We build assembly lines for makers of medical disposables and make about 20 lancet lines a year. Each line needs a needle-loading gantry robot: a station that takes loose steel needles, lays one in every seat of a 32-seat loading mould, presses them home and carries the mould to the line's transfer. Needles laid by hand are slow, and a missing or doubled needle spoils a shot.

The needles are 0.3 mm thick and 24.4 mm long, and a magnet attracts them. The transfer picks them from two rows 78 mm apart, points outward. Each row has two groups of eight seats at 18 mm pitch, with the group centres 160 mm apart. It picks 560 mm behind the place where the mould is loaded, and needs 3 s.

The station stands on our steel cabinet, which holds the controls, in a clean zone. Our own fitters build and service it. Operators refill it and clear jams without tools. Nothing may drop if air or power fails.

| Need | Target or limit |
|---|---|
| Volume | 20 a year |
| Cycle, 32 needles, pick included | 15 s at most |
| Needles on board | 120,000 at least |
| Payload of any moving needle store | 3 kg |
| Pressing force on the loaded mould | 50 kN, borne by the mould and not by the needles |
| Plan size, motors included | 1,300 x 1,400 mm |
| Height above the cabinet's rim | 950 mm |
| Depth below the rim | 125 mm |
| Mass | 800 kg |
| Supply | 220 V, 1,600 W of motors; air at 0.5 MPa |
| Exhaust air near the needles | led out of the clean zone |
| Emergency stops | one at the front, one facing the rear |
| Parts and machining | 45,000 euros |

---

**Fifteen seconds for 32 needles**

The transfer takes 3 s of the cycle. Carrying the mould out and back takes about 3 s and pressing 1 s, which leaves 8 s for laying. I allow 0.16 s for a step of 18 mm and 0.18 s to put a needle down. One head would need 32 x 0.34 = 11 s, and the cycle would reach 18 s. So I use two heads, one for each row, on two gantries back to back. Each lays 16 needles in 5.5 s, and the cycle comes to about 12.5 s.

The rows are only 78 mm apart, so the gantries nearly touch: their screws are 72 mm apart, the posts 6 mm and the heads' back plates 8 mm. Drum motors, valves and chains face outward, but the hopper covers and the ejectors' guides face inward. To reach those, the heads are driven apart along their 470 mm of travel.

The press can't stand over the loading place, where the heads run. I put it 315 mm behind, and a shuttle on two rails carries the mould from the heads to the press and on to the transfer at 560 mm.

**Getting one needle out of eighty thousand**

A comb that lays eight at once would be quicker, but an empty slot in it needs a second tool to fill. A notched drum gives one needle at a time, and if a notch is empty it simply turns on. Two fibre sensors look at each needle before it is laid.

The drum is 100 mm across with twelve notches, each 0.4 mm wide and 0.27 mm deep over a small magnet. A needle stands 0.03 mm proud, or 0.05 mm with the notch floor at its limit. The stripper's edge is 0.08 mm off the rim, so that needle has 0.03 mm left for the drum's runout, which is to be tested, and one riding on top of it is pushed back. This gap is why the drum's bore and rim are turned in one chucking and the notches are clocked on the bore. Even so, spindle and drum, each toleranced to 0.03 mm in position, can run out by 0.06 mm together, and a needle could jam. Before release these tolerances must be tightened, or the stripper set over the highest needle. The drum is hard-chromed 304 stainless. The stripper is 420, hardened and ground.

To lay the needle I could lower the whole head, at the price of another motor axis on each carriage. Instead an air cylinder drives a cone through the hollow spindle, which presses a small sprung ejector down by 5 mm. A spring plunger in the ejector limits the force on the needle to 5 N. The drum clears the mould inserts by 3 mm, so the heads need no lift. The needle falls into a 60 degree vee, and bar magnets below hold it there. The inserts are of non-magnetic stainless steel, hard-chromed.

Hopper and magazine together have about 10,000 mm² of section. With 70% fill, less what the sloping heap leaves empty, that is about 80,000 needles a head.

**Carriages and drives**

Each carriage hangs on two 30 mm shafts, 75 mm above and below a 32 x 10 ball screw. With head and payload it weighs about 25 kg. As a simple beam over 760 mm, each shaft sags 0.14 mm (123 N x 760³ / 48EI), which the 3 mm gap absorbs.

At 3 m/s² the carriage needs only 75 N. The screw itself needs more: ½ x 4.3 kg x (16 mm)² x 1,885 rad/s² is 1.0 N m, and with the carriage it is about 1.2 N m. A 400 W motor gives 1.27 N m continuously, and its peak of three times that covers rotor and coupling. Its 3,000 rpm gives 500 mm/s. A belt would accelerate faster, but all the steps together take only 2.6 s. Carriages and shuttle share one motor type, which serves the price. Matched angular contact bearings take the thrust in the left post; the right bearing lets the screw grow.

The drum needs about 0.06 N m to turn 30 degrees in 0.16 s. Its 200 W motor gives 1.2 N m through a two-to-one belt, and the rest is for dragging through the heap. The pusher cylinder gives π/4 x 25² x 0.5 = 245 N, far more than the ejector needs.

**Fifty kilonewtons on a table**

Two 160 mm air cylinders give 10 kN each at 0.5 MPa, and an air-over-oil booster between them adds 30 kN. The pad's rib lands on the cavity plate and takes the force. Four urethane strips, squeezed 0.5 mm, are all that touches the needles.

The force must return from the rails to four columns 560 mm apart. A 220 mm strip of the 30 mm table is too soft for that. Two ribs of 30 x 100 mm below it have ten times its second moment, and see 61 MPa at their bolt holes (25 kN x 155 mm on 63,300 mm³), and their end screws, M10, see 216 MPa (12.5 kN on 58 mm²). The ribs also set the depth below the rim. The columns see 40 MPa at their 20 mm reliefs, the crown about 105 MPa across the booster's bore, and the booster's M10 screws 129 MPa before preload. The screws' preload, and fatigue at threads and holes, still have to be worked out.

**Made twenty at a time**

No casting pattern or die pays at 20 a year, so everything is made from stock. The table is plasma-cut from ground steel plate, then drilled. Aluminium would save some 200 kg, but the mass limit doesn't ask for it and steel plate is cheaper. Posts, feet, crown and platen are milled C45, chromed. Carriages and light brackets are milled 6061, anodised. Milling asks for rounded pocket corners and features reached from few sides. Hoppers are 303 stainless, open on one face for the cutter. Spindles and collars are turned; the chain trays are laser-cut and folded. Chain trays, motor seats and strippers are symmetric, so one piece serves both gantries.

I buy motors, screws, shafts, bushings, rails, cylinders, valves, chains and sensors.

**Hoses, building and service**

Cables and air for each head rise through the table and run in an energy chain in its tray. The pushers' exhaust goes back through the same chain in a 4 mm tube. The main looms end in plugs and unions on plates under the table, so the station lifts off its cabinet.

The ribs and connector plates go under the table first, then rails, shuttle and mould on top. Next the left posts are screwed down with their thrust bearings in place, the carriages are pushed in on their shafts, and the right posts slide on. Right bearings and motors follow, then chains, press and panel. Lid and hopper cover have thumb screws; the catch tray pulls off its magnets.

A needle can also jam in the ejector's guide. Screwed on inside the back plate, the guide would need a key, so it comes out through a window in that plate, with ejector and spring, and two thumb screws hold it. Their heads are 3.5 mm high. On the plates' faces they would leave 1 mm between the two gantries, so they sit 2 mm deep in a pocket and leave 5 mm. The spring is 19 mm long when free and 17 mm in its place. The ejector thus rises only 2 mm when the guide is out, and its dome slips back under the pusher's nose.

**Check against the brief**

- Volume: met; no piece needs a die or pattern.
- Cycle: 12.5 s calculated, to be tested. It rests on a pusher stroke of 0.09 s each way; at twice that the cycle is 15.4 s.
- Needles: about 160,000 by calculation. Whether they bridge in the hopper, which has no shaker, is to be tested.
- Payload of 3 kg: met, 80,000 needles of 1.72 mm³ weigh 1.1 kg; the 0.14 mm of sag at mid-span includes the full 3 kg.
- Pressing force: 50 kN nominal, to be tested. The front rail blocks take 14.9 kN each, to be confirmed against their static rating.
- Plan: met, 1,149 x 1,271 mm with motors.
- Height: met, 855 mm above the rim. Depth: met, 110 mm.
- Mass: met, 660 kg estimated; a sum by groups gives about 706 kg.
- Supply: met, three motors of 400 W and two of 200 W.
- Exhaust: met as far as the union under the table; the cabinet must lead it on.
- Emergency stops: met, in the front button box and on the rear-facing panel.
- Seat pattern and 560 mm run: met, groups of eight at 18 mm, centres 160 mm and rows 78 mm apart, points outward.
- Tool-free refill: met. Tool-free clearing: met in the hopper, at the stripper and in the ejector's guide, which two thumb screws release.
- Nothing drops: pilot check valves hold the platen; to be tested with the air off. Trapped air leaks in time; if the platen sinks, it needs a rod lock.
- Price: not costed; parts and machining must be priced against the 45,000 euros before release. Stock material, shared motors and symmetric pieces serve it.

Another weak spot remains: screws and shafts run without bellows above the mould, so they may carry only a thin film of food-grade grease. That doesn't keep wear dust off the needles, so the point stays open: covers must be added, unless the buyer, who is still to be asked, allows open screws in the clean zone.

design.py (build123d, millimetres) builds the pieces and their assembly, and ends with product, the parts list, where each made piece names the folder of its shop programs. Part 1 of 5:

FILE: design.py
"""Needle-loading station of a safety lancet line: twin gantries, mould shuttle and seating press on one table."""

import functools
import math

from build123d import *


X, Y, Z = Vector(1, 0, 0), Vector(0, 1, 0), Vector(0, 0, 1)
FOOTED = (Align.CENTER, Align.CENTER, Align.MIN)


def pm(size, about=0):
    return about - size, about + size


def grid(xs, ys, zs):
    """Every point that the given values of x, y and z make."""
    xs, ys, zs = (v if isinstance(v, (tuple, list)) else (v,) for v in (xs, ys, zs))
    return [(x, y, z) for x in xs for y in ys for z in zs]


def circle_of(radius, angles):
    return [(radius * math.cos(math.radians(a)), radius * math.sin(math.radians(a))) for a in angles]


# Metric screws: pitch, tap drill, clearance hole, counterbore and its depth, head and key
PITCH = {3: 0.5, 4: 0.7, 5: 0.8, 6: 1, 8: 1.25, 10: 1.5, 12: 1.75, 16: 2, 24: 3}
TAP_DRILL = {3: 2.5, 4: 3.3, 5: 4.2, 6: 5, 8: 6.8, 10: 8.5, 12: 10.2, 16: 14, 24: 21}
CLEAR = {3: 3.4, 4: 4.5, 5: 5.5, 6: 6.6, 8: 9, 10: 11, 16: 17.5}
SINK_D = {3: 6.5, 4: 8, 5: 10, 6: 11, 8: 15, 10: 18, 16: 26}
SINK = {3: 3.5, 4: 4.5, 5: 5.5, 6: 6.5, 8: 9, 10: 11, 16: 17}
HEAD_D = {3: 5.5, 4: 7, 5: 8.5, 6: 10, 8: 13, 10: 16, 16: 24}
KEY = {3: 2.5, 4: 3, 5: 4, 6: 5, 8: 6, 10: 8, 16: 14}
HEX = {5: 8, 8: 13, 22: 32, 24: 36}
DRILL_POINT, LEAD_IN, CAP_GAP = 140, 0.5, 0.7  # a bearing's cap stands off its housing, so that it presses the narrowest rings too

# Table. Heights are above its top
TABLE_X, TABLE_Y, TABLE_T = pm(562), (-395, 760), 30
CABLE_HOLE, ARM_HOLE = 44, 34
LEFT_HOLE, RIGHT_HOLE, PRESS_HOLE = (-432, -217), (473, -196), (-283, 348)
SHUTTLE_HOLE, SWITCH_HOLE = (182, 720), (480, 240)
LOOM_HOLES, SOCKET_HOLES = [LEFT_HOLE, (LEFT_HOLE[0], -LEFT_HOLE[1]), PRESS_HOLE, SHUTTLE_HOLE], [RIGHT_HOLE, SWITCH_HOLE]
BULKHEAD, PILLAR_X, PILLAR_L, FITTING_H = (140, 60, 8), pm(62), 80, 22  # a plate of connectors hangs under each loom's hole
BULKHEAD_PORTS = grid([26 * (k - 1.5) for k in range(4)], pm(13), 0)
TABLE_SCREWS = [(22, -288), (214, -288), (-500, -330), (500, 520), (-500, 520)]
EARTH_AT, EARTH_LUG_T, HOLE_CHAMFER = (-380, -280), 1, 2
SOCKET_H, SOCKET_T, SOCKET_EAR = 14, 3, 5

# Gantry: y = 0 on its screw, the front toward -y
GANTRY_Y, POST_X, POST_T, POST_W, POST_TOP = 36, 395, 30, 66, 528
SPAN = POST_X - POST_T / 2
SCREW_Z, SHAFT_OFF, SHAFT_D, SHAFT_SEAT = 430, 75, 30, 6
SHAFT_Z = pm(SHAFT_OFF, SCREW_Z)
FOOT_X, FOOT_W, FOOT_T = (-55, 120), 220, 25
FOOT_HOLES = grid(-41, (*pm(33), *pm(98)), FOOT_T) + grid((47, 102), pm(98), FOOT_T)
POST_FOOT_Y, CAP_SCREW_Y, TRAY_BOLT_X, TRAY_BOLT_Z = pm(18), pm(23), pm(7), 501
POST_DOWELS, FOOT_WASHER_T = [(9, 26), (-9, -26)], 1.6  # x outward and y toward the other gantry
GUSSET_T, GUSSET_Y, GUSSET_BASE, GUSSET_TIP, GUSSET_TOE, GUSSET_TOP = 22, -22, 105, 26, 14, 359
GUSSET_SCREW_Z, GUSSET_FOOT_X = (70, 200, 325), 60
ADJUSTER_X, ADJUSTER_Y, ADJUSTER, ADJUSTER_HOLES, JACK_Z = 428, -147, (52, 20, 22), pm(17), 12
CAP_H, SENSOR_PLATE_T, AMPLIFIER_HOLES, AMPLIFIER_Z = 23, 4, pm(14), 544
HOME_PLATE, HOME_FIBRES, LIMIT_PLATE, LIMIT_FIBRES = 153, (107, 127), 121, (100,)  # the plates end 20 short of the upright's foot
TIE_Z, BUFFER_D, BUFFER_L = (61, 261, 440), 54, (72, 40)

# Carriage drive: ball screw 32 x 10, bearings 7204 and 6204, 60 mm servo
SCREW_D, LEAD, JOURNAL, BEARING_D, BEARING_W, THRUST_SEAT = 32, 10, 20, 47, 14, 26
THRUST_X = -POST_X - POST_T / 2 + THRUST_SEAT
TAIL_X, TIGHT, FLOAT = SPAN + 6, 0.02, 0.5  # a tail bearing sits in an N7 seat, and its screw slides in it as it warms
BEARING_CAP, BEARING_CAP_T, BEARING_CAP_HOLES, COLLAR_L = 58, 8, pm(22), 8
BRACKET_L, BRACKET_WALL, BRACKET_H, BRACKET_WINDOW = 75, 19, 108, 76  # the motor's wall takes up the length of its shaft
BRACKET_SCREWS, BRACKET_DOWELS = grid(0, (-22, 0, 22), pm(46)), grid(0, pm(11), 46)
SERVO, SERVO_FLANGE, SERVO_PILOT, SERVO_SHAFT, SERVO_SHAFT_L, ENCODER_L = 60, 8, 50, 14, 30, 26
SERVO_HOLES = pm(35 * math.sqrt(0.5))
SERVO_FLAT = SERVO_SHAFT / 2 - 1  # a D-cut shaft, 13 across
AXIS_SERVO_L, DRUM_SERVO_L = 76, 72
COUPLING_D, COUPLING_L, HUB_L, SPIDER_W, SPIDER_BORE = 30, 35, 12, 10, 10.5  # backlash-free jaw coupling, size 14
COUPLING_GAP = SERVO_SHAFT_L - HUB_L  # the shafts end with their hubs; both clamp screws lie in the bracket's window
MOTOR_X = -POST_X - POST_T / 2 - BRACKET_L
X_RANGE = (-405, 65)

# Chain and its tray
TRAY_L, TRAY_W, TRAY_H, TRAY_T, TRAY_Z = 820, 100, 28, 3, 485
CHAIN_Y, CHAIN_W, CHAIN_H, CHAIN_PITCH, CHAIN_LEAF, CHAIN_PIN, CHAIN_BEND = -85, 84, 38, 44, 4, 12, 50
CHAIN_LINKS, CHAIN_STILL, CHAIN_START, CHAIN_END, CHAIN_TAIL = 19, 7, -355, 34, 50
CHAIN_LIFT = 0.3
CHAIN_LOW, CHAIN_HIGH = TRAY_Z + TRAY_T + CHAIN_H / 2 + CHAIN_LIFT, 643
CHAIN_FOOT_X = 34
CHAIN_FEET_X, CHAIN_FEET_Y, FIXED_FEET_Y = pm(8, CHAIN_FOOT_X), pm(36), pm(32)

# Carriage: origin on the screw, in its middle
CARRIAGE_AT, CARRIAGE_L, CARRIAGE_W, CARRIAGE_Z = 186, 170, 62, (-112, 110)
BUSHING_D, BUSHING_L, BUSHING_END, CLIP_GROOVE, CLIP_W = 45, 64, 80, 47.5, 1.85  # LM30UU, DIN 472 groove
SPACER_L, CARRIAGE_BORE = 11, 38
BUSHINGS = BUSHING_END - 2 * BUSHING_L - SPACER_L, BUSHING_END - BUSHING_L
NUT_D, NUT_L, NUT_FLANGE, NUT_FLANGE_T = 50, 78, 80, 12  # DIN 69051 nut 32 x 10
NUT_HOLES = circle_of(32.5, (45, 90, 135, 225, 270, 315))
BEAM_SCREWS, BEAM_DOWELS = grid(pm(65), pm(13, -2), CARRIAGE_Z[0]), grid(pm(45), -2, CARRIAGE_Z[0])
MANIFOLD_L, MANIFOLD_T, MANIFOLD_Z, MANIFOLD_EAR = 142, 22, (-53, -15), 8
MANIFOLD_HOLES = grid(pm(64), 0, (-47, -30))
VALVE_X = [(k - 2.5) * 19 for k in range(6)]
VALVE_W, VALVE_T, VALVE_H, COIL_H = 16, 22, 35, 28
HEAD_AMPLIFIER, SPLICE = (60, -94), (-62, -84, -84)
UPRIGHT_W, UPRIGHT_T, UPRIGHT_FOOT, UPRIGHT_FOOT_Y, UPRIGHT_SCREW_X = 36, 12, (38, 14), pm(11), pm(10)
ARM_T, ARM_TOP = 12, CHAIN_HIGH - CHAIN_H / 2 - SCREW_Z

# Head: origin on the drum's axis
DRUM_AT, DRUM_Z, HEAD_FACE = 49, 178, -36
HEAD_X, HEAD_Z, PLATE_T, HEAD_GAP = (-138, 47), (-35, 137), 12, 44
BACK_Y, BEAM_Y = PLATE_T + HEAD_GAP, PLATE_T + HEAD_GAP / 2
BEAM_Z = (118, SCREW_Z + CARRIAGE_Z[0] - DRUM_Z)
BACK_LEG_X, BACK_BAR_Z, TOOLING_HOLES = -26, 114, grid((-12, 33), 0, (20, 95)) + [(-112, 0, 125)]
PLATE_SCREWS, PLATE_DOWELS, BLANKING_SCREWS = grid((-129, -62, 36), 0, 128), grid((-95, 0), 0, 128), grid(40, 0, (-30, 27))
DRUM_BEARING, DRUM_BEARING_W, DRUM_LIP, SPINDLE_D, SPINDLE_BORE = 37, 7, 2, 25, 15  # 6805
DRUM_CAP_D, DRUM_CAP_T, DRUM_CAP_HOLES = 58, 5.5, circle_of(24, (0, 120, 240))
DRUM_D, DRUM_Y, DRUM_WEB, DRUM_RECESS = 100, (20, 38.5), (26, 31), 90
NOTCHES, NOTCH_W, NOTCH_DEPTH = 12, 0.4, 0.27
NOTCH_BAND = 0.02  # either way, of each floor from the bore's axis, so that every needle passes under the stripper
NOTCH_MAGNET, NOTCH_MAGNET_R = (3, 12), 47.4
DRUM_HOLES, DRUM_DOWEL = circle_of(19, (0, 120, 240)), circle_of(19, [180])
NEEDLE_D, NEEDLE_L, NEEDLE_ROOM = 0.3, 24.4, (21.2, 46)  # hard-drawn needles, which a magnet holds; their points lie to the front
DRUM_GAP, CHEEK_GAP, STRIPPER_GAP = 0.15, 0.35, 0.08  # the stripper is set on a feeler gauge, with the cover off
NEEDLE_Y = sum(NEEDLE_ROOM) / 2
HOPPER_X, HOPPER_TOP, HOPPER_ROOF, HOPPER_MOUTH, HOPPER_FLOOR, HOPPER_WALL = -28, 112, 92, 34, -8, -47
HOPPER_SCREWS, HOPPER_DOWELS = grid(-128, 0, (-25, 102)) + [(-68, 0, -25), (-45, 0, 102)], [(-100, 0, -22), (-100, 0, 102)]
COVER_T, COVER_SCREWS, COVER_SLIP = 6, grid(-78, 0, (-6, 102)), 6.03  # the cover's holes are opened to slide on their m6 dowels
STRIPPER_AT, STRIPPER_LEAN, STRIPPER_RELIEF, STRIPPER_HOLES = 144, 27, 5, grid(-37.5, 0, (56, 80))  # degrees round the drum, off its radius, off its tangent
MAGAZINE_X, MAGAZINE_LOW, MAGAZINE_WALL, MAGAZINE_FLOOR, LID_T = -187, -19, 6, 54, 7
MAGAZINE_SCREWS, MAGAZINE_COVER_SCREWS, MAGAZINE_FRONT_SCREW = grid(MAGAZINE_X, 22, (-6, 18)), [(-176, 0, 6), (-150, 0, 6)], (-179, 0, 38)
LID_SCREW, CLAMP_SCREW = (-162, 9), (-174, NEEDLE_Y)
CLAMP_T, CLAMP_W, CLAMP_FLAT, CLAMP_LEG, CLAMP_ANGLE, CLAMP_R = 0.5, 20, 12, 40, 62, 3
CATCH_X, CATCH_T, CATCH_FLOOR, CATCH_NOSE = -29, 12, 2, (9, 6.5)  # its nose is cut down, to reach under the drum
CATCH_PINS, CATCH_MAGNETS, CATCH_MAGNET = grid((-112, -84), PLATE_T / 2, HEAD_Z[0]), grid((-128, -98, -56), PLATE_T / 2, HEAD_Z[0]), (8, 3)
MOTOR_RISE, SEAT_W, SEAT_T, SEAT_Z, SEAT_INNER = 82, 88, 20, (33, 125), (28, 109)
SEAT_SCREW_X, SEAT_SCREW_Z, SLOT_Z, MOTOR_PLATE_T, MOTOR_PLATE_H = pm(37), (42, 118), pm(18, MOTOR_RISE), 8, 62
PULLEY_Y, PULLEY_W, BELT_W, BELT_T, MOTOR_TEETH, DRUM_TEETH = -18, 14, 9, 1.4, 25, 50  # HTD 3M
CYLINDER_D, CYLINDER_L, CYLINDER_BORE, PUSH = 34, 111, 25, 25
CYLINDER_NOSE, NOSE_L, NOSE_NUT_H, ROD_OUT, ROD_THREAD, ROD_THREAD_L = 22, 22, 10, 28, 10, 22  # ISO 6432, bore 25: M22 x 1.5 and M10 x 1.25
CYLINDER_PORTS = grid(24, -20, [26 + 12 * k - CYLINDER_L for k in range(4)])
HANGING_PLUG, FLOW_CONTROLS = (-104, -34, 52), [(-106, -48, 22), (-88, -40, 28)]
PUSHER_D, PUSHER_NOSE, PUSHER_Y = 14, 4, (-12, 18.5, 40.5, 44)  # a cone of 13 degrees a side
DROP = (PUSHER_D - PUSHER_NOSE) / 2
EJECTOR_Y, EJECTOR_D, EJECTOR_L, EJECTOR_HEAD, EJECTOR_HEAD_H = 42, 8, 36.5, 12, 14
PLUNGER_D, PLUNGER_L, TIP_D, TIP_L = 5, 20, 2, 3
GUIDE_W, GUIDE_Y, GUIDE_Z, GUIDE_BORE, GUIDE_SCREWS = 20, 34, (-38, -8), 25, grid(pm(18), 0, -23)
GUIDE_FLANGE, GUIDE_SEAT, GUIDE_ROOM = (52, 4), BACK_Y + PLATE_T - 6, 32  # its flange lies in a pocket, so that the thumb screws clear the other head
SPRING_OUTER, SPRING_WIRE, SPRING_Z = 11, 0.7, GUIDE_Z[1] - GUIDE_BORE
SPRING_L = -PUSHER_NOSE / 2 - EJECTOR_HEAD_H - SPRING_Z
HOLDER_T, HOLDER_H, HOLDER_Z, HOLDER_FIBRES = 8, 12, -DRUM_D / 4, (24, 42)  # two notches before the bottom, one fibre sees the notch and one the needle's free end
PROBE_TAIL, SHORT_TAIL = 17, 9
HOLDER_SCREW_Y = (PLATE_T / 2, BACK_Y + PLATE_T / 2)

# Mould shuttle: origin on the table
LINE_X, RAIL_X, RAIL_Y, RAIL_W, RAIL_H, Y_RANGE = 110, pm(125), (-120, 760), 34, 27.5, (0, 560)
RAIL_HOLES = [RAIL_Y[0] + 40 + 80 * k for k in range(11)]
RAIL_PINS = grid(RAIL_X[0] - RAIL_W / 2 - 4, RAIL_HOLES[::5], 0)  # the left rail is pushed against these, and the right one aligned by the blocks
BLOCK_Y, BLOCK_W, BLOCK_L, BLOCK_BODY, BLOCK_TOP, BLOCK_HOLES = (-44, 65), 70, 108, 78, 48, pm(25)  # EGH35CA
BLOCK_SCREWS = [(r + x, b + y, 0) for r in RAIL_X for b in BLOCK_Y for x in BLOCK_HOLES for y in BLOCK_HOLES]
BLOCK_PINS = grid(RAIL_X[0] - BLOCK_W / 2 - 5, pm(50), 0)  # in the shuttle plate, against the left blocks
BLOCK_H = 55  # with its pad
MOULD_L, MOULD_W, SHUTTLE_T, BASE_T, CAVITY_T = 396, 200, 18, 24, 26
MOULD_TOP = BLOCK_H + SHUTTLE_T + BASE_T + CAVITY_T
MOULD_SCREWS, CAVITY_SCREWS, MOULD_DOWELS, SHUTTLE_DOWELS = grid(pm(176), pm(78), 0), grid(pm(34), pm(84), 0), grid(pm(150), -78, 0), grid(pm(178), 0, 0)
DOWEL_D, DOWEL_REACH, DIAMOND_SHANK, DIAMOND_SHANK_L = 10, 16, 12, 12  # each pair is one round dowel and one diamond pin
JACKING_HOLES = grid(pm(180), pm(42), 0)
PILOT_X, PILOT_D, PILOT_BUSH, PRY_SLOTS = pm(178), 14, (22, 16), (*pm(64), *pm(106))
NOTCH_SCREWS, MOULD_NOTCH, PLUG_SCREWS = grid((-135, 0, 135), pm(MOULD_W / 2 - 6), 0), 12, grid(pm(37), -MOULD_W / 2, SHUTTLE_T / 2)
ROW_Y = pm(GANTRY_Y - HEAD_FACE - NEEDLE_Y + 0.6)  # so that each needle falls on the slope of its end stop
INSERT_L, INSERT_W, INSERT_T, INSERT_PROUD = 160, 52, 12, 2
INSERT_HOLES, INSERT_JACKS = grid(pm(73), 3, 0), grid(pm(73), -10, 0)  # off the middle, so that an insert goes in one way only
SEAT_PITCH, SEATS, SEAT_ANGLE, SEAT_DEPTH, SEAT_Y = 18, 8, 60, 1.6, pm(NEEDLE_L / 2)
CHANNEL_L, STRIP_Y, CHANNEL_DEPTH = 134, -1, 1.3
CHANNELS = [(SEAT_Y[0], 6, 2.5), (STRIP_Y, 6, CHANNEL_DEPTH), (9, 3.6, CHANNEL_DEPTH)]  # middle, width and depth: for the point, the pad's strip and the ejector
SEAT_X = [(k - (SEATS - 1) / 2) * SEAT_PITCH for k in range(SEATS)]
BAR_MAGNET, BAR_MAGNET_Y, MAGNET_SLOT = (130, 6, 7), (-5, 7), (131, 6.1, 7.1)
LAID_Z = MOULD_TOP + INSERT_PROUD - SEAT_DEPTH + NEEDLE_D / 2 * (1 + 1 / math.sin(math.radians(SEAT_ANGLE / 2)))  # the top of a needle in its seat
TIP_Z = LAID_Z - 0.1 + DROP - DRUM_Z  # on the head, at rest; it is set by the plunger's thread
Y_SCREW_Z, Y_SCREW_D, Y_NUT_D, Y_NUT_HOLES = 22, 16, 28, circle_of(19, (45, 135, 225, 315))
KEEL_W, KEEL_T, LUG_Y, LUG_W, KEEL_SCREWS, KEEL_DOWELS = 98, 16, (50, 90), 60, grid(pm(36), (-60, 30), 0), grid(pm(36), -15, 0)
FLAG, Y_SWITCH_X, Y_SWITCH_BLOCK, Y_SWITCH_SCREWS = (LUG_W / 2, sum(LUG_Y) / 2, 20), 45, (12, 36, 30), pm(11)
Y_SWITCH_L = Y_SWITCH_X + Y_SWITCH_BLOCK[0] - FLAG[0] - 6 - 1  # 1 off the head of an M6 screw
SUPPORT_Y, SUPPORT_W, SUPPORT_H, SUPPORT_HOLES, SUPPORT_DOWELS = (8, 28), 90, 37, pm(24), pm(38)
DRIVE_Y, DRIVE_WALL, DRIVE_W, DRIVE_INNER, DRIVE_H, DRIVE_SEAT = 690, 20, 90, 60, 48, 14.5
DRIVE_FEET, DRIVE_PLATE_SCREWS, DRIVE_PLATE_T = grid(pm(37), (700, 730), DRIVE_H), grid(pm(37.5), 0, (10, 38)), 12
DRIVE_DOWELS = grid(pm(37), 715, DRIVE_H)
DRIVE_CAP, DRIVE_CAP_T, DRIVE_CAP_HOLES, DRIVE_COLLAR_L, Y_BUFFER_L = 42, 6, pm(15), 7, 16
DRIVE_END = TABLE_Y[1] + 2  # the housing holds the motor's plate clear of the table's torch-cut edge
Y_MOTOR = DRIVE_END + DRIVE_PLATE_T
Y_COUPLING = Y_MOTOR - COUPLING_GAP - COUPLING_L

# Press: origin on the table, under its middle
PRESS_Y, PLATEN_W, CROWN_W, PRESS_T, CROWN_Z, PLATEN_Z = 315, 170, 180, 50, 360, 229
PRESS_L = 636
LIFTING_HOLES = grid(pm(110), pm(40), 0)  # M10, for eye bolts
BED_RIB, BED_RIB_Y, BED_SCREW_X = (30, 100), pm(95), [140 * k for k in range(-2, 3)]  # they close the press's frame under the table
Y_SWITCHES = Y_RANGE[0], PRESS_Y, Y_RANGE[1]  # the shuttle's home, its place under the press, and its far end
COLUMNS, COLUMN_D, COLUMN_STUD, COLUMN_TOP, COLUMN_FLATS = grid(pm(280), pm(45), 0), 40, 59, 464, (30, 60)
RELIEF, COLUMN_NECK, COLUMN_SPANNER, COLUMN_HOLE = 6, CROWN_Z + PRESS_T - 14, 36, 26
WASHER_T, COLUMN_NUT_H = 4, 21.5
BUSH_D, BUSH_FLANGE, BUSH_FLANGE_T, BUSH_L = 50, 62, 8, 65
GREASE_Z, GREASE_GROOVE = -57.5, (42, 3)
RAM_X, RAM_BORE, RAM_CAP, RAM_H, RAM_HOLES, RAM_ROD, RAM_SPIGOT = pm(151), 160, 180, (58, 160, 200), pm(70), 40, 65  # ISO 15552 flange
BOOSTER_CAP, BOOSTER_H, BOOSTER_HOLES, TANK_Y, TANK_D, TANK_TOP = 100, (155, 190, 308, 331), pm(36), 88, 66, 389
TOOL_L, TOOL_W, TOOL_T, TOOL_SCREWS, TOOL_DOWELS = 438, 110, 24, grid(pm(200), pm(38), 0), grid(pm(200), 0, 0)
PAD_L, PAD_SCREWS, PILOT_L, Z_RANGE = 320, grid(pm(120), pm(16), 0), 64, (-35, 0)
PUNCH_Z = PLATEN_Z - 2 * TOOL_T
PAD_T, PAD_RIB = PUNCH_Z + Z_RANGE[0] - MOULD_TOP, (18, 3)  # its rib lands on the cavity plate, with 15 of the cylinders' stroke to spare
STRIP, STRIP_SQUEEZE = (130, 4.5, 8), 0.5
STRIP_Z = LAID_Z - MOULD_TOP - STRIP_SQUEEZE
STRIPS = grid(pm(INSERT_L / 2), pm(ROW_Y[1] - STRIP_Y), STRIP_Z)
PILOT_FIT, PILOT_RUN = PILOT_D + 0.03, PILOT_D - 0.12
SWITCH_X, SWITCH_POST, SWITCH_Z, SWITCH_FOOT, SWITCH_FOOT_HOLES = 330, (10, 40, 290), (205, 270), (70, 60, 12), grid(50, pm(20), 12)
SWITCH_L = SWITCH_X + SWITCH_POST[0] - PRESS_L / 2 - 1  # 1 off the platen; the switch senses to 2
RIB, RIB_FOOT_X, RIB_SCREW_Z, SWITCH_POST_Y = (50, 8, 130), 30, 40, pm(12)

# Panel on its arm, tower lamp, button box
PANEL_AT, TUBE_D, TUBE_WALL, TUBE_R, TUBE_LEVEL, TUBE_REACH, TUBE_TOP = (-378, 395), 42, 2, 63, 335, 200, 462
FLANGE_D, FLANGE_T, FLANGE_HUB, FLANGE_H, FLANGE_HOLES, FLANGE_SET_Z = 80, 8, 54, 32, circle_of(33, (60, 180, 300)), 22
PANEL_Z, PANEL_BOX, LAMP_D, LAMP_BASE, LAMP_TIER, LAMP_HOLES = 432, (250, 150, 148), 48, 50, 55, circle_of(31, (90, 210, 330))
PANEL_WALL, SCREEN_X, SCREEN_HOLES, PANEL_STOP_X = 6, -22, grid(pm(90), pm(50), 0), 98
BUTTONS_AT, BUTTON_BOX, BUTTON_Y, BUTTON_BOX_HOLES = (526, -275), (66, 154, 50), (48, 4, -46), [(-25, 69), (25, -69)]


# Features

def facing(at, way, across=None):
    """A place at a point, with its z along way."""
    return Plane(origin=at, x_dir=across, z_dir=way).location


def on(points, x=None, y=None, z=None):
    """The points of a pattern, moved into one face."""
    return [tuple(p if v is None else v for p, v in zip(point, (x, y, z))) for point in points]


def upright(points, y):
    return [(x, y, z) for x, z in points]


def flat(points, z):
    return [(x, y, z) for x, y in points]


def front(y):
    """The plane at y, with x to the right and z up."""
    return Plane.XZ.offset(-y)


def block(x, y, z, mode=Mode.ADD):
    with Locations((min(x), min(y), min(z))):
        Box(*(max(v) - min(v) for v in (x, y, z)), align=Align.MIN, mode=mode)


def pegs(points, way, d, length, mode=Mode.ADD):
    with Locations(*[facing(p, way) for p in points]):
        Cylinder(d / 2, length, align=FOOTED, mode=mode)


def bores(points, way, d, depth):
    pegs(points, way, d, depth, Mode.SUBTRACT)


def cones(points, way, d0, d1, depth):
    with Locations(*[facing(p, way) for p in points]):
        Cone(d0 / 2, d1 / 2, depth, align=FOOTED, mode=Mode.SUBTRACT)


def drilled(points, way, d, depth):
    """Blind holes that end in the drill's point."""
    bores(points, way, d, depth)
    cones([Vector(p) + way * depth for p in points], way, d, 0, d / 2 / math.tan(math.radians(DRILL_POINT / 2)))


def tapped(points, way, m, depth):
    """Blind threads, drilled two pitches deeper."""
    drilled(points, way, TAP_DRILL[m], depth + 2 * PITCH[m])
    bores(points, way, m, depth)


def counterbored(points, way, m, through):
    bores(points, way, CLEAR[m], through)
    bores(points, way, SINK_D[m], SINK[m])


def seats(points, way, d, depth):
    """Reamed or bored holes with a lead-in."""
    bores(points, way, d, depth)
    cones(points, way, d + 2 * LEAD_IN, d, LEAD_IN)


def dowel_holes(points, way, d, depth):
    drilled(points, way, d - 0.2, depth + 0.5)
    seats(points, way, d, depth)


def outline(points, plane=Plane.XY, corners=(), radius=0):
    """A polygon, with the corners of those numbers rounded."""
    with BuildSketch() as sketch:
        Polygon(*points, align=None)
        if corners:
            fillet([sketch.vertices().sort_by_distance((*points[k], 0))[0] for k in corners], radius)
    return plane * sketch.sketch


def rounded(width, height, radius, plane):
    with BuildSketch() as sketch:
        RectangleRounded(width, height, radius)
    return plane * sketch.sketch


def slot(length, width, plane, angle=0):
    with BuildSketch() as sketch:
        SlotCenterToCenter(length, width, rotation=angle)
    return plane * sketch.sketch


def hexagon(flats, z):
    with BuildSketch() as sketch:
        RegularPolygon(flats / 2, 6, major_radius=False)
    return Plane.XY.offset(z) * sketch.sketch


def octagon(size, corner, z):
    a, b = size / 2, size / 2 - corner
    return outline([(a, -b), (a, b), (b, a), (-b, a), (-a, b), (-a, -b), (-b, -a), (b, -a)], Plane.XY.offset(z))


def turned(profile, mode=Mode.ADD):
    """Revolves (diameter, z) points about z."""
    revolve(outline([(d / 2, z) for d, z in profile], Plane.XZ), Axis.Z, mode=mode)


def ring(outer, inner, length, edge=0):
    with BuildPart() as part:
        Cylinder(outer / 2, length, align=FOOTED)
        if edge:
            chamfer(part.edges().filter_by(GeomType.CIRCLE), edge)
        bores([(0, 0, 0)], Z, inner, length)
    return part.part


def mirrored(piece):
    """The rear gantry is the mirror image of the front one."""
    with BuildPart() as part:
        add(piece)
        mirror(about=Plane.XZ, mode=Mode.REPLACE)
    return part.part


# Table and feet

def socket_screws(holes, d, under=0):
    return [(x + u, y, -TABLE_T - under) for x, y in holes for u in pm(d / 2 + SOCKET_EAR)]


def make_table():
    with BuildPart() as part:
        block(TABLE_X, TABLE_Y, (-TABLE_T, 0))
        bores(flat(LOOM_HOLES + SOCKET_HOLES, 0), -Z, CABLE_HOLE, TABLE_T)
        cones(flat(LOOM_HOLES + SOCKET_HOLES, 0), -Z, CABLE_HOLE + 2 * HOLE_CHAMFER, CABLE_HOLE, HOLE_CHAMFER)
        bores(flat(TABLE_SCREWS, 0), -Z, CLEAR[10], TABLE_T)
        cones(flat(TABLE_SCREWS, 0), -Z, 22.4, CLEAR[10], (22.4 - CLEAR[10]) / 2)
        tapped([(s * (POST_X + x), y, 0) for s in pm(1) for x, y, _ in FOOT_HOLES], -Z, 8, 17)
        tapped([(s * ADJUSTER_X + x, ADJUSTER_Y, 0) for s in pm(1) for x in ADJUSTER_HOLES], -Z, 6, 12)
        tapped(grid([LINE_X + x for x in RAIL_X], RAIL_HOLES, 0), -Z, 8, 17)
        tapped([(LINE_X + x, y, 0) for x, y, _ in DRIVE_FEET + grid(SUPPORT_HOLES, sum(SUPPORT_Y) / 2, 0)], -Z, 6, 12)
        dowel_holes([(LINE_X + x, y, 0) for x, y, _ in RAIL_PINS], -Z, 8, 13)
        dowel_holes([(LINE_X + x, y, 0) for x, y, _ in DRIVE_DOWELS + grid(SUPPORT_DOWELS, sum(SUPPORT_Y) / 2, 0)], -Z, 6, 14)
        tapped([(LINE_X + Y_SWITCH_X + Y_SWITCH_BLOCK[0] / 2, FLAG[1] + at + y, 0) for at in Y_SWITCHES for y in Y_SWITCH_SCREWS], -Z, 4, 11)
        tapped([(LINE_X + x, PRESS_Y + y, -TABLE_T) for x in BED_SCREW_X for y in BED_RIB_Y], Z, 10, 23)
        bores([(LINE_X + x, PRESS_Y + y, 0) for x, y, _ in COLUMNS], -Z, COLUMN_HOLE, TABLE_T)  # with play, to align them by platen and pilots
        tapped([(LINE_X + SWITCH_X + x, PRESS_Y + y, 0) for x, y, _ in SWITCH_FOOT_HOLES], -Z, 6, 15)
        tapped([(PANEL_AT[0] + x, PANEL_AT[1] + y, 0) for x, y in FLANGE_HOLES], -Z, 5, 10)
        bores([(*PANEL_AT, 0)], -Z, ARM_HOLE, TABLE_T)
        tapped(socket_screws(SOCKET_HOLES, CABLE_HOLE) + socket_screws([PANEL_AT], ARM_HOLE), Z, 4, 9)
        tapped([(x + u, y, -TABLE_T) for x, y in LOOM_HOLES for u in PILLAR_X], Z, 5, 9)
        tapped([(*EARTH_AT, -TABLE_T)], Z, 6, 11)
        tapped([(BUTTONS_AT[0] + x, BUTTONS_AT[1] + y, 0) for x, y in BUTTON_BOX_HOLES], -Z, 4, 10)
    return part.part


def make_bulkhead_plate():
    """Origin in its top. Eight threads M16 x 1.5 take the plugs and hose unions of one loom"""
    length, width, thick = BULKHEAD
    with BuildPart() as part:
        block(pm(length / 2), pm(width / 2), (-thick, 0))
        bores(BULKHEAD_PORTS, -Z, 16, thick)
        bores(grid(PILLAR_X, 0, 0), -Z, CLEAR[5], thick)
    return part.part


def foot_dowels():
    return [(x, side * (GANTRY_Y - y), FOOT_T) for side in pm(1) for x, y in POST_DOWELS]


def make_foot():
    """Carries both posts of one end; +x points outward."""
    with BuildPart() as part:
        block(FOOT_X, pm(FOOT_W / 2), (0, FOOT_T))
        bores(FOOT_HOLES, -Z, CLEAR[8], FOOT_T)
        dowel_holes(foot_dowels(), -Z, 6, 9)
        counterbored([(0, g + y, 0) for g in pm(GANTRY_Y) for y in POST_FOOT_Y], Z, 10, FOOT_T)
        counterbored(grid(POST_T / 2 + GUSSET_FOOT_X, pm(GANTRY_Y - GUSSET_Y), 0), Z, 8, FOOT_T)
    return part.part


def make_adjuster_block():
    length, width, height = ADJUSTER
    with BuildPart() as part:
        Box(length, width, height, align=FOOTED)
        counterbored(grid(ADJUSTER_HOLES, 0, height), -Z, 6, height)
        bores([(0, -width / 2, JACK_Z)], Y, 8, width)
    return part.part


# Gantry

def post_features(out):
    """What both posts have; out is the way away from the span."""
    inner, outer = -out.X * POST_T / 2, out.X * POST_T / 2
    block(pm(POST_T / 2), pm(POST_W / 2), (FOOT_T, POST_TOP))
    counterbored(grid(outer, 0, SHAFT_Z), -out, 8, POST_T)
    seats(grid(inner, 0, SHAFT_Z), out, SHAFT_D, SHAFT_SEAT)
    counterbored(grid(inner, GUSSET_Y, GUSSET_SCREW_Z), out, 8, POST_T)
    tapped(grid(0, POST_FOOT_Y, FOOT_T), Z, 10, 19)
    dowel_holes([(out.X * x, y, FOOT_T) for x, y in POST_DOWELS], Z, 6, 9)
    tapped(grid(0, CAP_SCREW_Y, POST_TOP), -Z, 5, 15)
    tapped(grid(TRAY_BOLT_X, -POST_W / 2, TRAY_BOLT_Z), Y, 5, 10)


def make_motor_post():
    with BuildPart() as part:
        post_features(-X)
        seats([(-POST_T / 2, 0, SCREW_Z)], X, BEARING_D, THRUST_SEAT)
        bores([(-POST_T / 2, 0, SCREW_Z)], X, BEARING_D - 7, POST_T)
        tapped([(-POST_T / 2, y, SCREW_Z + z) for y in BEARING_CAP_HOLES for z in BEARING_CAP_HOLES], X, 5, 10)
        counterbored([(POST_T / 2, y, SCREW_Z + z) for _, y, z in BRACKET_SCREWS], -X, 6, POST_T)
        dowel_holes([(-POST_T / 2, y, SCREW_Z + z) for _, y, z in BRACKET_DOWELS], X, 6, 8)
    return part.part


def make_tail_post():
    with BuildPart() as part:
        post_features(X)
        seats([(POST_T / 2, 0, SCREW_Z)], -X, BEARING_D - TIGHT, SPAN + POST_T - TAIL_X)
        bores([(POST_T / 2, 0, SCREW_Z)], -X, BEARING_D - 7, POST_T)
    return part.part


def make_gusset():
    with BuildPart() as part:
        shape = [(0, FOOT_T), (GUSSET_BASE, FOOT_T), (GUSSET_BASE, FOOT_T + GUSSET_TOE), (GUSSET_TIP, GUSSET_TOP), (0, GUSSET_TOP)]
        extrude(outline(shape, front(-GUSSET_T / 2)), GUSSET_T, dir=Y)
        tapped(grid(0, 0, GUSSET_SCREW_Z), X, 8, 16)
        tapped([(GUSSET_FOOT_X, 0, FOOT_T)], Z, 8, 16)
    return part.part


def make_cap_block():
    with BuildPart() as part:
        Box(POST_T, POST_W, CAP_H, align=FOOTED)
        bores(grid(0, CAP_SCREW_Y, 0), Z, CLEAR[5], CAP_H)
        tapped(grid(POST_T / 2, AMPLIFIER_HOLES, AMPLIFIER_Z - POST_TOP), -X, 3, 7)
    return part.part


def sensor_plate(length, fibres):
    with BuildPart() as part:
        block((POST_T / 2 - length, POST_T / 2), pm(POST_W / 2), (0, SENSOR_PLATE_T))
        bores(grid(0, CAP_SCREW_Y, 0), Z, CLEAR[5], SENSOR_PLATE_T)
        bores([(POST_T / 2 - x, 0, 0) for x in fibres], Z, 4, SENSOR_PLATE_T)
    return part.part


def make_home_plate():
    return sensor_plate(HOME_PLATE, HOME_FIBRES)


def make_limit_plate():
    return sensor_plate(LIMIT_PLATE, LIMIT_FIBRES)


def make_bearing_cap():
    """Presses the outer rings of the thrust pair into the motor post."""
    with BuildPart() as part:
        extrude(octagon(BEARING_CAP, 3, 0), BEARING_CAP_T)
        seats([(0, 0, 0)], Z, BEARING_D + 1, 2 * BEARING_W - THRUST_SEAT - CAP_GAP)
        bores([(0, 0, 0)], Z, BEARING_D - 10, BEARING_CAP_T)
        bores(grid(BEARING_CAP_HOLES, BEARING_CAP_HOLES, 0), Z, CLEAR[5], BEARING_CAP_T)
    return part.part


def make_thrust_collar():
    return ring(JOURNAL + 7, JOURNAL + 0.1, COLLAR_L)


def make_motor_bracket():
    """Origin on the screw's axis, in the face that lies on the post."""
    with BuildPart() as part:
        block((-BRACKET_L, 0), pm(POST_W / 2), pm(BRACKET_H / 2))
        block((BRACKET_WALL - BRACKET_L, 0), pm(POST_W / 2), pm(BRACKET_WINDOW / 2), Mode.SUBTRACT)
        seats([(-BRACKET_L, 0, 0)], X, SERVO_PILOT, BRACKET_WALL)
        tapped(grid(-BRACKET_L, SERVO_HOLES, SERVO_HOLES), X, 5, 10)
        tapped(BRACKET_SCREWS, -X, 6, 13)
        dowel_holes(BRACKET_DOWELS, -X, 6, 9)
    return part.part


def make_chain_tray():
    """Origin under its middle; the wall at +y lies on the posts."""
    with BuildPart() as part:
        for inset, mode in ((0, Mode.ADD), (TRAY_T, Mode.SUBTRACT)):
            a = TRAY_W / 2 - inset
            section = outline([(-a, inset), (a, inset), (a, TRAY_H), (-a, TRAY_H)], Plane.YZ, (0, 1), 2 * TRAY_T - inset)
            extrude(section, TRAY_L / 2, both=True, mode=mode)
        bores([(p + x, TRAY_W / 2, TRAY_BOLT_Z - TRAY_Z) for p in pm(POST_X) for x in TRAY_BOLT_X], -Y, CLEAR[5], TRAY_T)
        bores(tray_feet(1) + tray_feet(-1), Z, CLEAR[4], TRAY_T)  # at both ends, so that it serves both gantries
    return part.part


def tray_feet(end):
    return grid(end * (CHAIN_START - CHAIN_FOOT_X), [CHAIN_Y + POST_W / 2 + TRAY_W / 2 + y for y in FIXED_FEET_Y], 0)


# Carriage

def make_carriage():
    end, face = CARRIAGE_L / 2, -CARRIAGE_W / 2
    with BuildPart() as part:
        block(pm(end), pm(CARRIAGE_W / 2), CARRIAGE_Z)
        bores(grid(end, 0, (*pm(SHAFT_OFF), 0)), -X, CARRIAGE_BORE, CARRIAGE_L)
        seats(grid(end, 0, pm(SHAFT_OFF)), -X, BUSHING_D, end - BUSHINGS[0])
        bores(grid(BUSHING_END, 0, pm(SHAFT_OFF)), X, CLIP_GROOVE, CLIP_W)
        seats([(end, 0, 0)], -X, NUT_D, NUT_L + 2)
        tapped([(end, y, z) for y, z in NUT_HOLES], -X, 8, 15)
        tapped(BEAM_SCREWS, Z, 6, 11)
        dowel_holes(BEAM_DOWELS, Z, 6, 9)
        tapped(on(MANIFOLD_HOLES, y=face), Y, 4, 9.5)
        tapped([(HEAD_AMPLIFIER[0], face, HEAD_AMPLIFIER[1] + z) for z in AMPLIFIER_HOLES], Y, 3, 6)
        tapped(grid(0, UPRIGHT_FOOT_Y, CARRIAGE_Z[1]), -Z, 5, 9)
    return part.part


def make_bushing_spacer():
    return ring(BUSHING_D - 0.3, CARRIAGE_BORE, SPACER_L - 0.2, LEAD_IN)


def make_upright_foot():
    depth, height = UPRIGHT_FOOT
    with BuildPart() as part:
        Box(UPRIGHT_W, depth, height, align=FOOTED)
        counterbored(grid(0, UPRIGHT_FOOT_Y, height), -Z, 5, height)
        tapped(grid(UPRIGHT_SCREW_X, -depth / 2, height / 2), Y, 4, 10)
    return part.part


def make_upright():
    height = ARM_TOP - ARM_T - CARRIAGE_Z[1]
    with BuildPart() as part:
        Box(UPRIGHT_W, UPRIGHT_T, height, align=FOOTED)
        counterbored(grid(UPRIGHT_SCREW_X, -UPRIGHT_T / 2, UPRIGHT_FOOT[1] / 2), Y, 4, UPRIGHT_T)
        tapped(grid(UPRIGHT_SCREW_X, 0, height), -Z, 5, 11)
    return part.part


def make_chain_arm():
    """Origin on top of the upright; it reaches out over the tray."""
    middle = CHAIN_Y + (CARRIAGE_W - UPRIGHT_T) / 2
    with BuildPart() as part:
        block(pm(UPRIGHT_W / 2), (middle - CHAIN_W / 2 - 2, UPRIGHT_T / 2 + 2), (0, ARM_T))
        counterbored(grid(UPRIGHT_SCREW_X, 0, ARM_T), -Z, 5, ARM_T)
        bores([(CHAIN_END - x, middle + y, 0) for x in CHAIN_FEET_X for y in CHAIN_FEET_Y], Z, 4, ARM_T)
    return part.part


# Head

def on_beam(points):
    """Points of the carriage, in the underside of the head's beam."""
    return [(x - DRUM_AT, y - HEAD_FACE - BEAM_Y, BEAM_Z[0]) for x, y, _ in points]


def make_head_beam():
    with BuildPart() as part:
        block(HEAD_X, pm(HEAD_GAP / 2), BEAM_Z)
        counterbored(on_beam(BEAM_SCREWS), Z, 6, BEAM_Z[1] - BEAM_Z[0])
        seats(on_beam(BEAM_DOWELS), Z, 6, BEAM_Z[1] - BEAM_Z[0])
        for side in pm(1):
            tapped(on(PLATE_SCREWS, y=side * HEAD_GAP / 2), -Y * side, 5, 11)
            dowel_holes(on(PLATE_DOWELS, y=side * HEAD_GAP / 2), -Y * side, 6, 8)
    return part.part


def make_face_plate():
    (left, right), (low, top) = HEAD_X, HEAD_Z
    with BuildPart() as part:
        extrude(outline([(left, low), (right, low), (right, top), (left, top)], front(0), (2,), 5.5), PLATE_T, dir=Y)
        seats([(0, PLATE_T, 0)], -Y, DRUM_BEARING, PLATE_T - DRUM_LIP)
        bores([(0, 0, 0)], Y, DRUM_BEARING - 4, PLATE_T)
        bores([(0, 0, MOTOR_RISE)], Y, SERVO_SHAFT + 8, PLATE_T)  # room for the end of the motor's shaft
        tapped(upright(DRUM_CAP_HOLES, PLATE_T), -Y, 3, 7)
        counterbored(PLATE_SCREWS, Y, 5, PLATE_T)
        seats(PLATE_DOWELS + HOPPER_DOWELS, Y, 6, PLATE_T)
        bores(HOPPER_SCREWS, Y, 5, PLATE_T)
        bores(grid(SEAT_SCREW_X, 0, SEAT_SCREW_Z), Y, 4, PLATE_T)
        bores(BLANKING_SCREWS, Y, 3, PLATE_T)
        drilled(CATCH_PINS, Z, 4.3, 6)
        tapped([(right, HOLDER_SCREW_Y[0], HOLDER_Z)], -X, 4, 10)
    return part.part


def make_back_plate():
    """Carries the ejector, and leaves the hopper's cover free."""
    (left, right), (low, top), back = HEAD_X, HEAD_Z, BACK_Y + PLATE_T
    shape = [(BACK_LEG_X, low), (right, low), (right, top), (left, top), (left, BACK_BAR_Z), (BACK_LEG_X, BACK_BAR_Z)]
    with BuildPart() as part:
        extrude(outline(shape, front(BACK_Y), (2, 5), 5.5), PLATE_T, dir=Y)
        bores([(0, back, 0)], -Y, PUSHER_D + 3, PLATE_T)
        counterbored(on(PLATE_SCREWS, y=back), -Y, 5, PLATE_T)
        seats(on(PLATE_DOWELS, y=back), -Y, 6, PLATE_T)
        half, edge = GUIDE_W / 2 + 0.05, BACK_LEG_X - 1  # a window for the ejector's guide, and a pocket for its flange
        extrude(outline([(-half, low - 1), (half, low - 1), (half, 0), (-half, 0)], front(BACK_Y), (2, 3), 5.5), PLATE_T, dir=Y, mode=Mode.SUBTRACT)
        pocket = outline([(edge, low - 1), (GUIDE_ROOM, low - 1), (GUIDE_ROOM, 0), (edge, 0)], front(GUIDE_SEAT), (2,), 5.5)
        extrude(pocket, back - GUIDE_SEAT, dir=Y, mode=Mode.SUBTRACT)
        bores(on(GUIDE_SCREWS, y=back), -Y, 4, PLATE_T)
        bores(on(TOOLING_HOLES, y=back), -Y, 6, PLATE_T)
        tapped([(right, HOLDER_SCREW_Y[1], HOLDER_Z)], -X, 4, 10)
    return part.part


def make_drum_cap():
    with BuildPart() as part:
        recess = 2 * DRUM_BEARING_W + DRUM_LIP - PLATE_T - CAP_GAP
        turned([(DRUM_BEARING + 1, 0), (DRUM_CAP_D, 0), (DRUM_CAP_D, DRUM_CAP_T), (DRUM_BEARING - 4, DRUM_CAP_T), (DRUM_BEARING - 4, recess),
                (DRUM_BEARING, recess), (DRUM_BEARING, LEAD_IN)])
        bores(flat(DRUM_CAP_HOLES, 0), Z, CLEAR[3], DRUM_CAP_T)
    return part.part


def make_spindle():
    """Along z, which is the head's y: pulley seat, bearing seat, shoulder, collar and the drum's pilot."""
    d, shoulder, collar, (seat, end) = SPINDLE_D - 0.01, DRUM_LIP + 2 * DRUM_BEARING_W, DRUM_WEB[0] - 5.5, DRUM_WEB
    with BuildPart() as part:
        turned([(SPINDLE_BORE, PULLEY_Y), (d - 1, PULLEY_Y), (d, PULLEY_Y + LEAD_IN), (d, shoulder), (SPINDLE_D + 3, shoulder), (SPINDLE_D + 3, collar),
                (48, collar), (48, seat), (d - 0.01, seat), (d - 0.01, end - 0.3), (d - 0.61, end), (SPINDLE_BORE, end)])
        bores(flat(DRUM_HOLES, collar), Z, 3, seat - collar)
        seats(flat(DRUM_DOWEL, seat), -Z, 3, seat - collar)
        block((SPINDLE_D / 2 - 1, SPINDLE_D), pm(10), pm(4, PULLEY_Y + PULLEY_W / 2), Mode.SUBTRACT)  # flat for the set screw
    return part.part


def drum_blank():
    """A rim on a web, along z like the spindle; a hole under each notch takes its magnet."""
    (near, far), (seat, web) = DRUM_Y, DRUM_WEB
    with BuildPart() as part:
        turned([(DRUM_RECESS, near), (DRUM_D, near), (DRUM_D, far), (DRUM_RECESS, far), (DRUM_RECESS, web), (SPINDLE_D, web), (SPINDLE_D, seat + LEAD_IN),
                (SPINDLE_D + 2 * LEAD_IN, seat), (DRUM_RECESS, seat)])
        bores(flat(DRUM_HOLES, seat), Z, CLEAR[3], web - seat)
        seats(flat(DRUM_DOWEL, web), -Z, 3, web - seat)
        bores(notch_magnets(far), -Z, NOTCH_MAGNET[0] + 0.1, NOTCH_MAGNET[1] + LEAD_IN)
    return part.part


def notch_magnets(z):
    return flat(circle_of(NOTCH_MAGNET_R, range(0, 360, 360 // NOTCHES)), z)


def make_notched_drum():
    """A notch takes one needle, 0.03 proud and with its butt end free; a second rides on top of it and is stripped."""
    with BuildPart() as part:
        add(drum_blank())
        with PolarLocations(DRUM_D / 2, NOTCHES):
            Box(2 * NOTCH_DEPTH, NOTCH_W, DRUM_Y[1] + 1, align=FOOTED, mode=Mode.SUBTRACT)
    return part.part


def make_hopper():
    """The needles lie along y and run down its floor to the drum. Drum, stripper and the cover's cheek close its right side."""
    left, lip = HEAD_X[0] - 10, -DRUM_D / 2 + 5
    slope = (HOPPER_MOUTH - HOPPER_FLOOR) / (HEAD_X[0] - lip)
    shape = [(HEAD_X[0], HEAD_Z[0]), (HOPPER_WALL, HEAD_Z[0]), (HOPPER_WALL, 0), (HOPPER_X, 0), (HOPPER_X, HOPPER_TOP), (HEAD_X[0], HOPPER_TOP)]
    room = [(left, HOPPER_MOUTH - 10 * slope), (lip, HOPPER_FLOOR), (0, HOPPER_FLOOR), (0, HOPPER_ROOF), (left, HOPPER_ROOF)]
    back, thick = NEEDLE_ROOM[1], NEEDLE_ROOM[1] - PLATE_T
    with BuildPart() as part:
        extrude(outline(shape, front(PLATE_T)), thick, dir=Y)
        bores([(0, PLATE_T, 0)], Y, DRUM_D + 2 * DRUM_GAP, thick)
        extrude(outline(room, front(NEEDLE_ROOM[0])), thick, dir=Y, mode=Mode.SUBTRACT)
        counterbored(on(HOPPER_SCREWS, y=back), -Y, 5, thick)
        seats(on(HOPPER_DOWELS, y=back), -Y, 6, thick)
        bores(on(STRIPPER_HOLES, y=PLATE_T), Y, 4, thick)
        tapped(on(COVER_SCREWS, y=back), -Y, 4, 8)
        tapped(on(MAGAZINE_SCREWS, x=HEAD_X[0]), X, 5, 13)
    return part.part


def stripper_faces():
    """The point of the edge, and the headings of its face and its underside in degrees from +x toward +z."""
    return circle_of(DRUM_D / 2 + STRIPPER_GAP, [STRIPPER_AT])[0], STRIPPER_AT - STRIPPER_LEAN, STRIPPER_AT - 90 + STRIPPER_RELIEF


def make_stripper(stock=0):
    """Its sharp edge passes over the needle in a notch and lifts any other off the drum. stock: left on the edge for grinding."""
    (x, z), face, under = stripper_faces()
    z -= stock
    half, top = NEEDLE_Y - NEEDLE_ROOM[0] - 0.05, HOPPER_ROOF - 0.15
    heel, brow = (z + (side - x) * math.tan(math.radians(heading)) for side, heading in ((HOPPER_X, under), (HOPPER_WALL, face)))
    with BuildPart() as part:
        extrude(outline([(x, z), (HOPPER_X, heel), (HOPPER_X, top), (HOPPER_WALL, top), (HOPPER_WALL, brow)], front(0)), half, both=True)
        for side in pm(1):  # from both sides, so that it serves both heads
            counterbored(on(STRIPPER_HOLES, y=side * half), -Y * side, 4, half)
    return part.part

def make_magazine():
    wall, right = MAGAZINE_X + MAGAZINE_WALL, HEAD_X[0]
    room = [(wall, MAGAZINE_FLOOR), (right, HOPPER_MOUTH + 0.5), (right, HOPPER_TOP), (wall, HOPPER_TOP)]
    with BuildPart() as part:
        block((MAGAZINE_X, right), (0, NEEDLE_ROOM[1]), (MAGAZINE_LOW, HOPPER_TOP))
        extrude(outline(room, front(NEEDLE_ROOM[0]), (0,), 7), NEEDLE_ROOM[1], dir=Y, mode=Mode.SUBTRACT)
        counterbored(MAGAZINE_SCREWS, X, 5, right - MAGAZINE_X)
        tapped(on(MAGAZINE_COVER_SCREWS, y=NEEDLE_ROOM[1]), -Y, 5, 11)
        counterbored([MAGAZINE_FRONT_SCREW], Y, 4, NEEDLE_ROOM[1])
        tapped([(*LID_SCREW, HOPPER_TOP)], -Z, 4, 10)
    return part.part


def make_hopper_cover():
    """Comes off by two thumb screws, with the heads driven apart. Its cheek bears the needles' butt ends beside the drum."""
    back, low = NEEDLE_ROOM[1] + COVER_T, HEAD_Z[0] + 0.5
    with BuildPart() as part:
        pegs([(0, DRUM_Y[1] + DRUM_GAP, 0)], Y, DRUM_D - 2 * CHEEK_GAP, NEEDLE_ROOM[1] - DRUM_Y[1])
        block((HEAD_X[0], HOPPER_X), (0, back), (low, HOPPER_TOP), Mode.INTERSECT)
        block((HEAD_X[0], HOPPER_X), (NEEDLE_ROOM[1], back), (low, HOPPER_TOP))
        seats(on(HOPPER_DOWELS, y=NEEDLE_ROOM[1]), Y, COVER_SLIP, COVER_T)
        bores(on(COVER_SCREWS, y=back), -Y, CLEAR[4], COVER_T)
    return part.part


def make_magazine_cover():
    with BuildPart() as part:
        block((MAGAZINE_X, HEAD_X[0] - 0.2), (NEEDLE_ROOM[1], BACK_Y), (MAGAZINE_LOW, HOPPER_TOP))
        bores(MAGAZINE_COVER_SCREWS, Y, CLEAR[5], BACK_Y)
        bores([MAGAZINE_FRONT_SCREW], Y, 4, BACK_Y)
    return part.part


def make_lid():
    with BuildPart() as part:
        block((MAGAZINE_X, HEAD_X[0] - 0.5), (0, BACK_Y), (HOPPER_TOP, HOPPER_TOP + LID_T))
        block((MAGAZINE_X, HEAD_X[0]), (0, NEEDLE_ROOM[0]), (HOPPER_TOP + LID_T / 2, HOPPER_TOP + LID_T), Mode.SUBTRACT)
        bores([(*LID_SCREW, HOPPER_TOP)], Z, CLEAR[4], LID_T)
        bores([(*CLAMP_SCREW, HOPPER_TOP)], Z, 3, LID_T)
    return part.part


def make_needle_clamp():
    """A leaf under the lid that keeps the top of the stack in order. Origin at its screw, under the flat."""
    with BuildPart() as part:
        block(pm(CLAMP_FLAT / 2), pm(CLAMP_W / 2), (0, CLAMP_T))
        revolve(part.faces().sort_by(Axis.X)[-1], Axis((CLAMP_FLAT / 2, 0, -CLAMP_R), Y), CLAMP_ANGLE)
        extrude(part.faces().filter_by(GeomType.PLANE).sort_by(Axis.Z)[0], CLAMP_LEG)
        bores([(0, 0, 0)], Z, CLEAR[3], CLAMP_T)
    return part.part


def make_catch_tray():
    """Takes what falls from the hopper's lip. It hangs on two pins and three magnets, and is pulled down by hand to be emptied."""
    top, low, (nose, cut) = HEAD_Z[0], HEAD_Z[0] - CATCH_T, CATCH_NOSE
    left, right = MAGAZINE_X + 4, CATCH_X - 2
    with BuildPart() as part:
        block((MAGAZINE_X, CATCH_X), (0, BACK_Y), (low, top))
        room = rounded(right - left, HEAD_GAP - 4, 5.5, Plane(((left + right) / 2, PLATE_T + HEAD_GAP / 2 - 2, top)))
        extrude(room, CATCH_FLOOR - CATCH_T, mode=Mode.SUBTRACT)
        block((CATCH_X - nose, CATCH_X), (0, BACK_Y), (top - cut, top), Mode.SUBTRACT)
        seats(CATCH_PINS, -Z, 4, CATCH_T)
        bores(CATCH_MAGNETS, -Z, CATCH_MAGNET[0] + 0.1, CATCH_MAGNET[1])
    return part.part


def make_motor_seat():
    """A frame round the motor's pulley, open below for the belt."""
    (a, top), b = SEAT_INNER, SEAT_W / 2
    shape = [(-b, SEAT_Z[0]), (-a, SEAT_Z[0]), (-a, top), (a, top), (a, SEAT_Z[0]), (b, SEAT_Z[0]), (b, SEAT_Z[1]), (-b, SEAT_Z[1])]
    with BuildPart() as part:
        extrude(outline(shape, front(-SEAT_T), (2, 3), 7), SEAT_T, dir=Y)
        bores(grid(SEAT_SCREW_X, -SEAT_T, SEAT_SCREW_Z[0]), Y, CLEAR[4], SEAT_T)
        counterbored(grid(SEAT_SCREW_X, -SEAT_T, SEAT_SCREW_Z[1]), Y, 4, SEAT_T)
        tapped(grid(SEAT_SCREW_X, -SEAT_T, SLOT_Z), Y, 5, 10)
    return part.part


def make_motor_plate():
    """Origin on the motor's axis, x up. It slides in its slots to tension the belt."""
    with BuildPart() as part:
        Box(MOTOR_PLATE_H, SEAT_W, MOTOR_PLATE_T, align=FOOTED)
        seats([(0, 0, MOTOR_PLATE_T)], -Z, SERVO_PILOT, MOTOR_PLATE_T)
        bores(grid(SERVO_HOLES, SERVO_HOLES, 0), Z, 5, MOTOR_PLATE_T)
        for z in SLOT_Z:
            for x in SEAT_SCREW_X:
                extrude(slot(6, CLEAR[5], Plane((z - MOTOR_RISE, x, 0))), MOTOR_PLATE_T, mode=Mode.SUBTRACT)
    return part.part


def make_cylinder_bracket():
    """Hangs from the motor seat and holds the pusher's cylinder by its nose, M22 x 1.5, with a jam nut."""
    with BuildPart() as part:
        with BuildSketch() as sketch:
            Circle(25)
            Rectangle(24, SEAT_SCREW_Z[0], align=(Align.CENTER, Align.MIN))
            with Locations((0, SEAT_SCREW_Z[0])):
                Rectangle(SEAT_W, 14)
            fillet([v for v in sketch.vertices() if abs(abs(v.X) - 12) < 0.1], 4.5)
        extrude(amount=MOTOR_PLATE_T)
        bores([(0, 0, 0)], Z, CYLINDER_NOSE, MOTOR_PLATE_T)
        bores(grid(SEAT_SCREW_X, SEAT_SCREW_Z[0], 0), Z, CLEAR[4], MOTOR_PLATE_T)
    return part.part
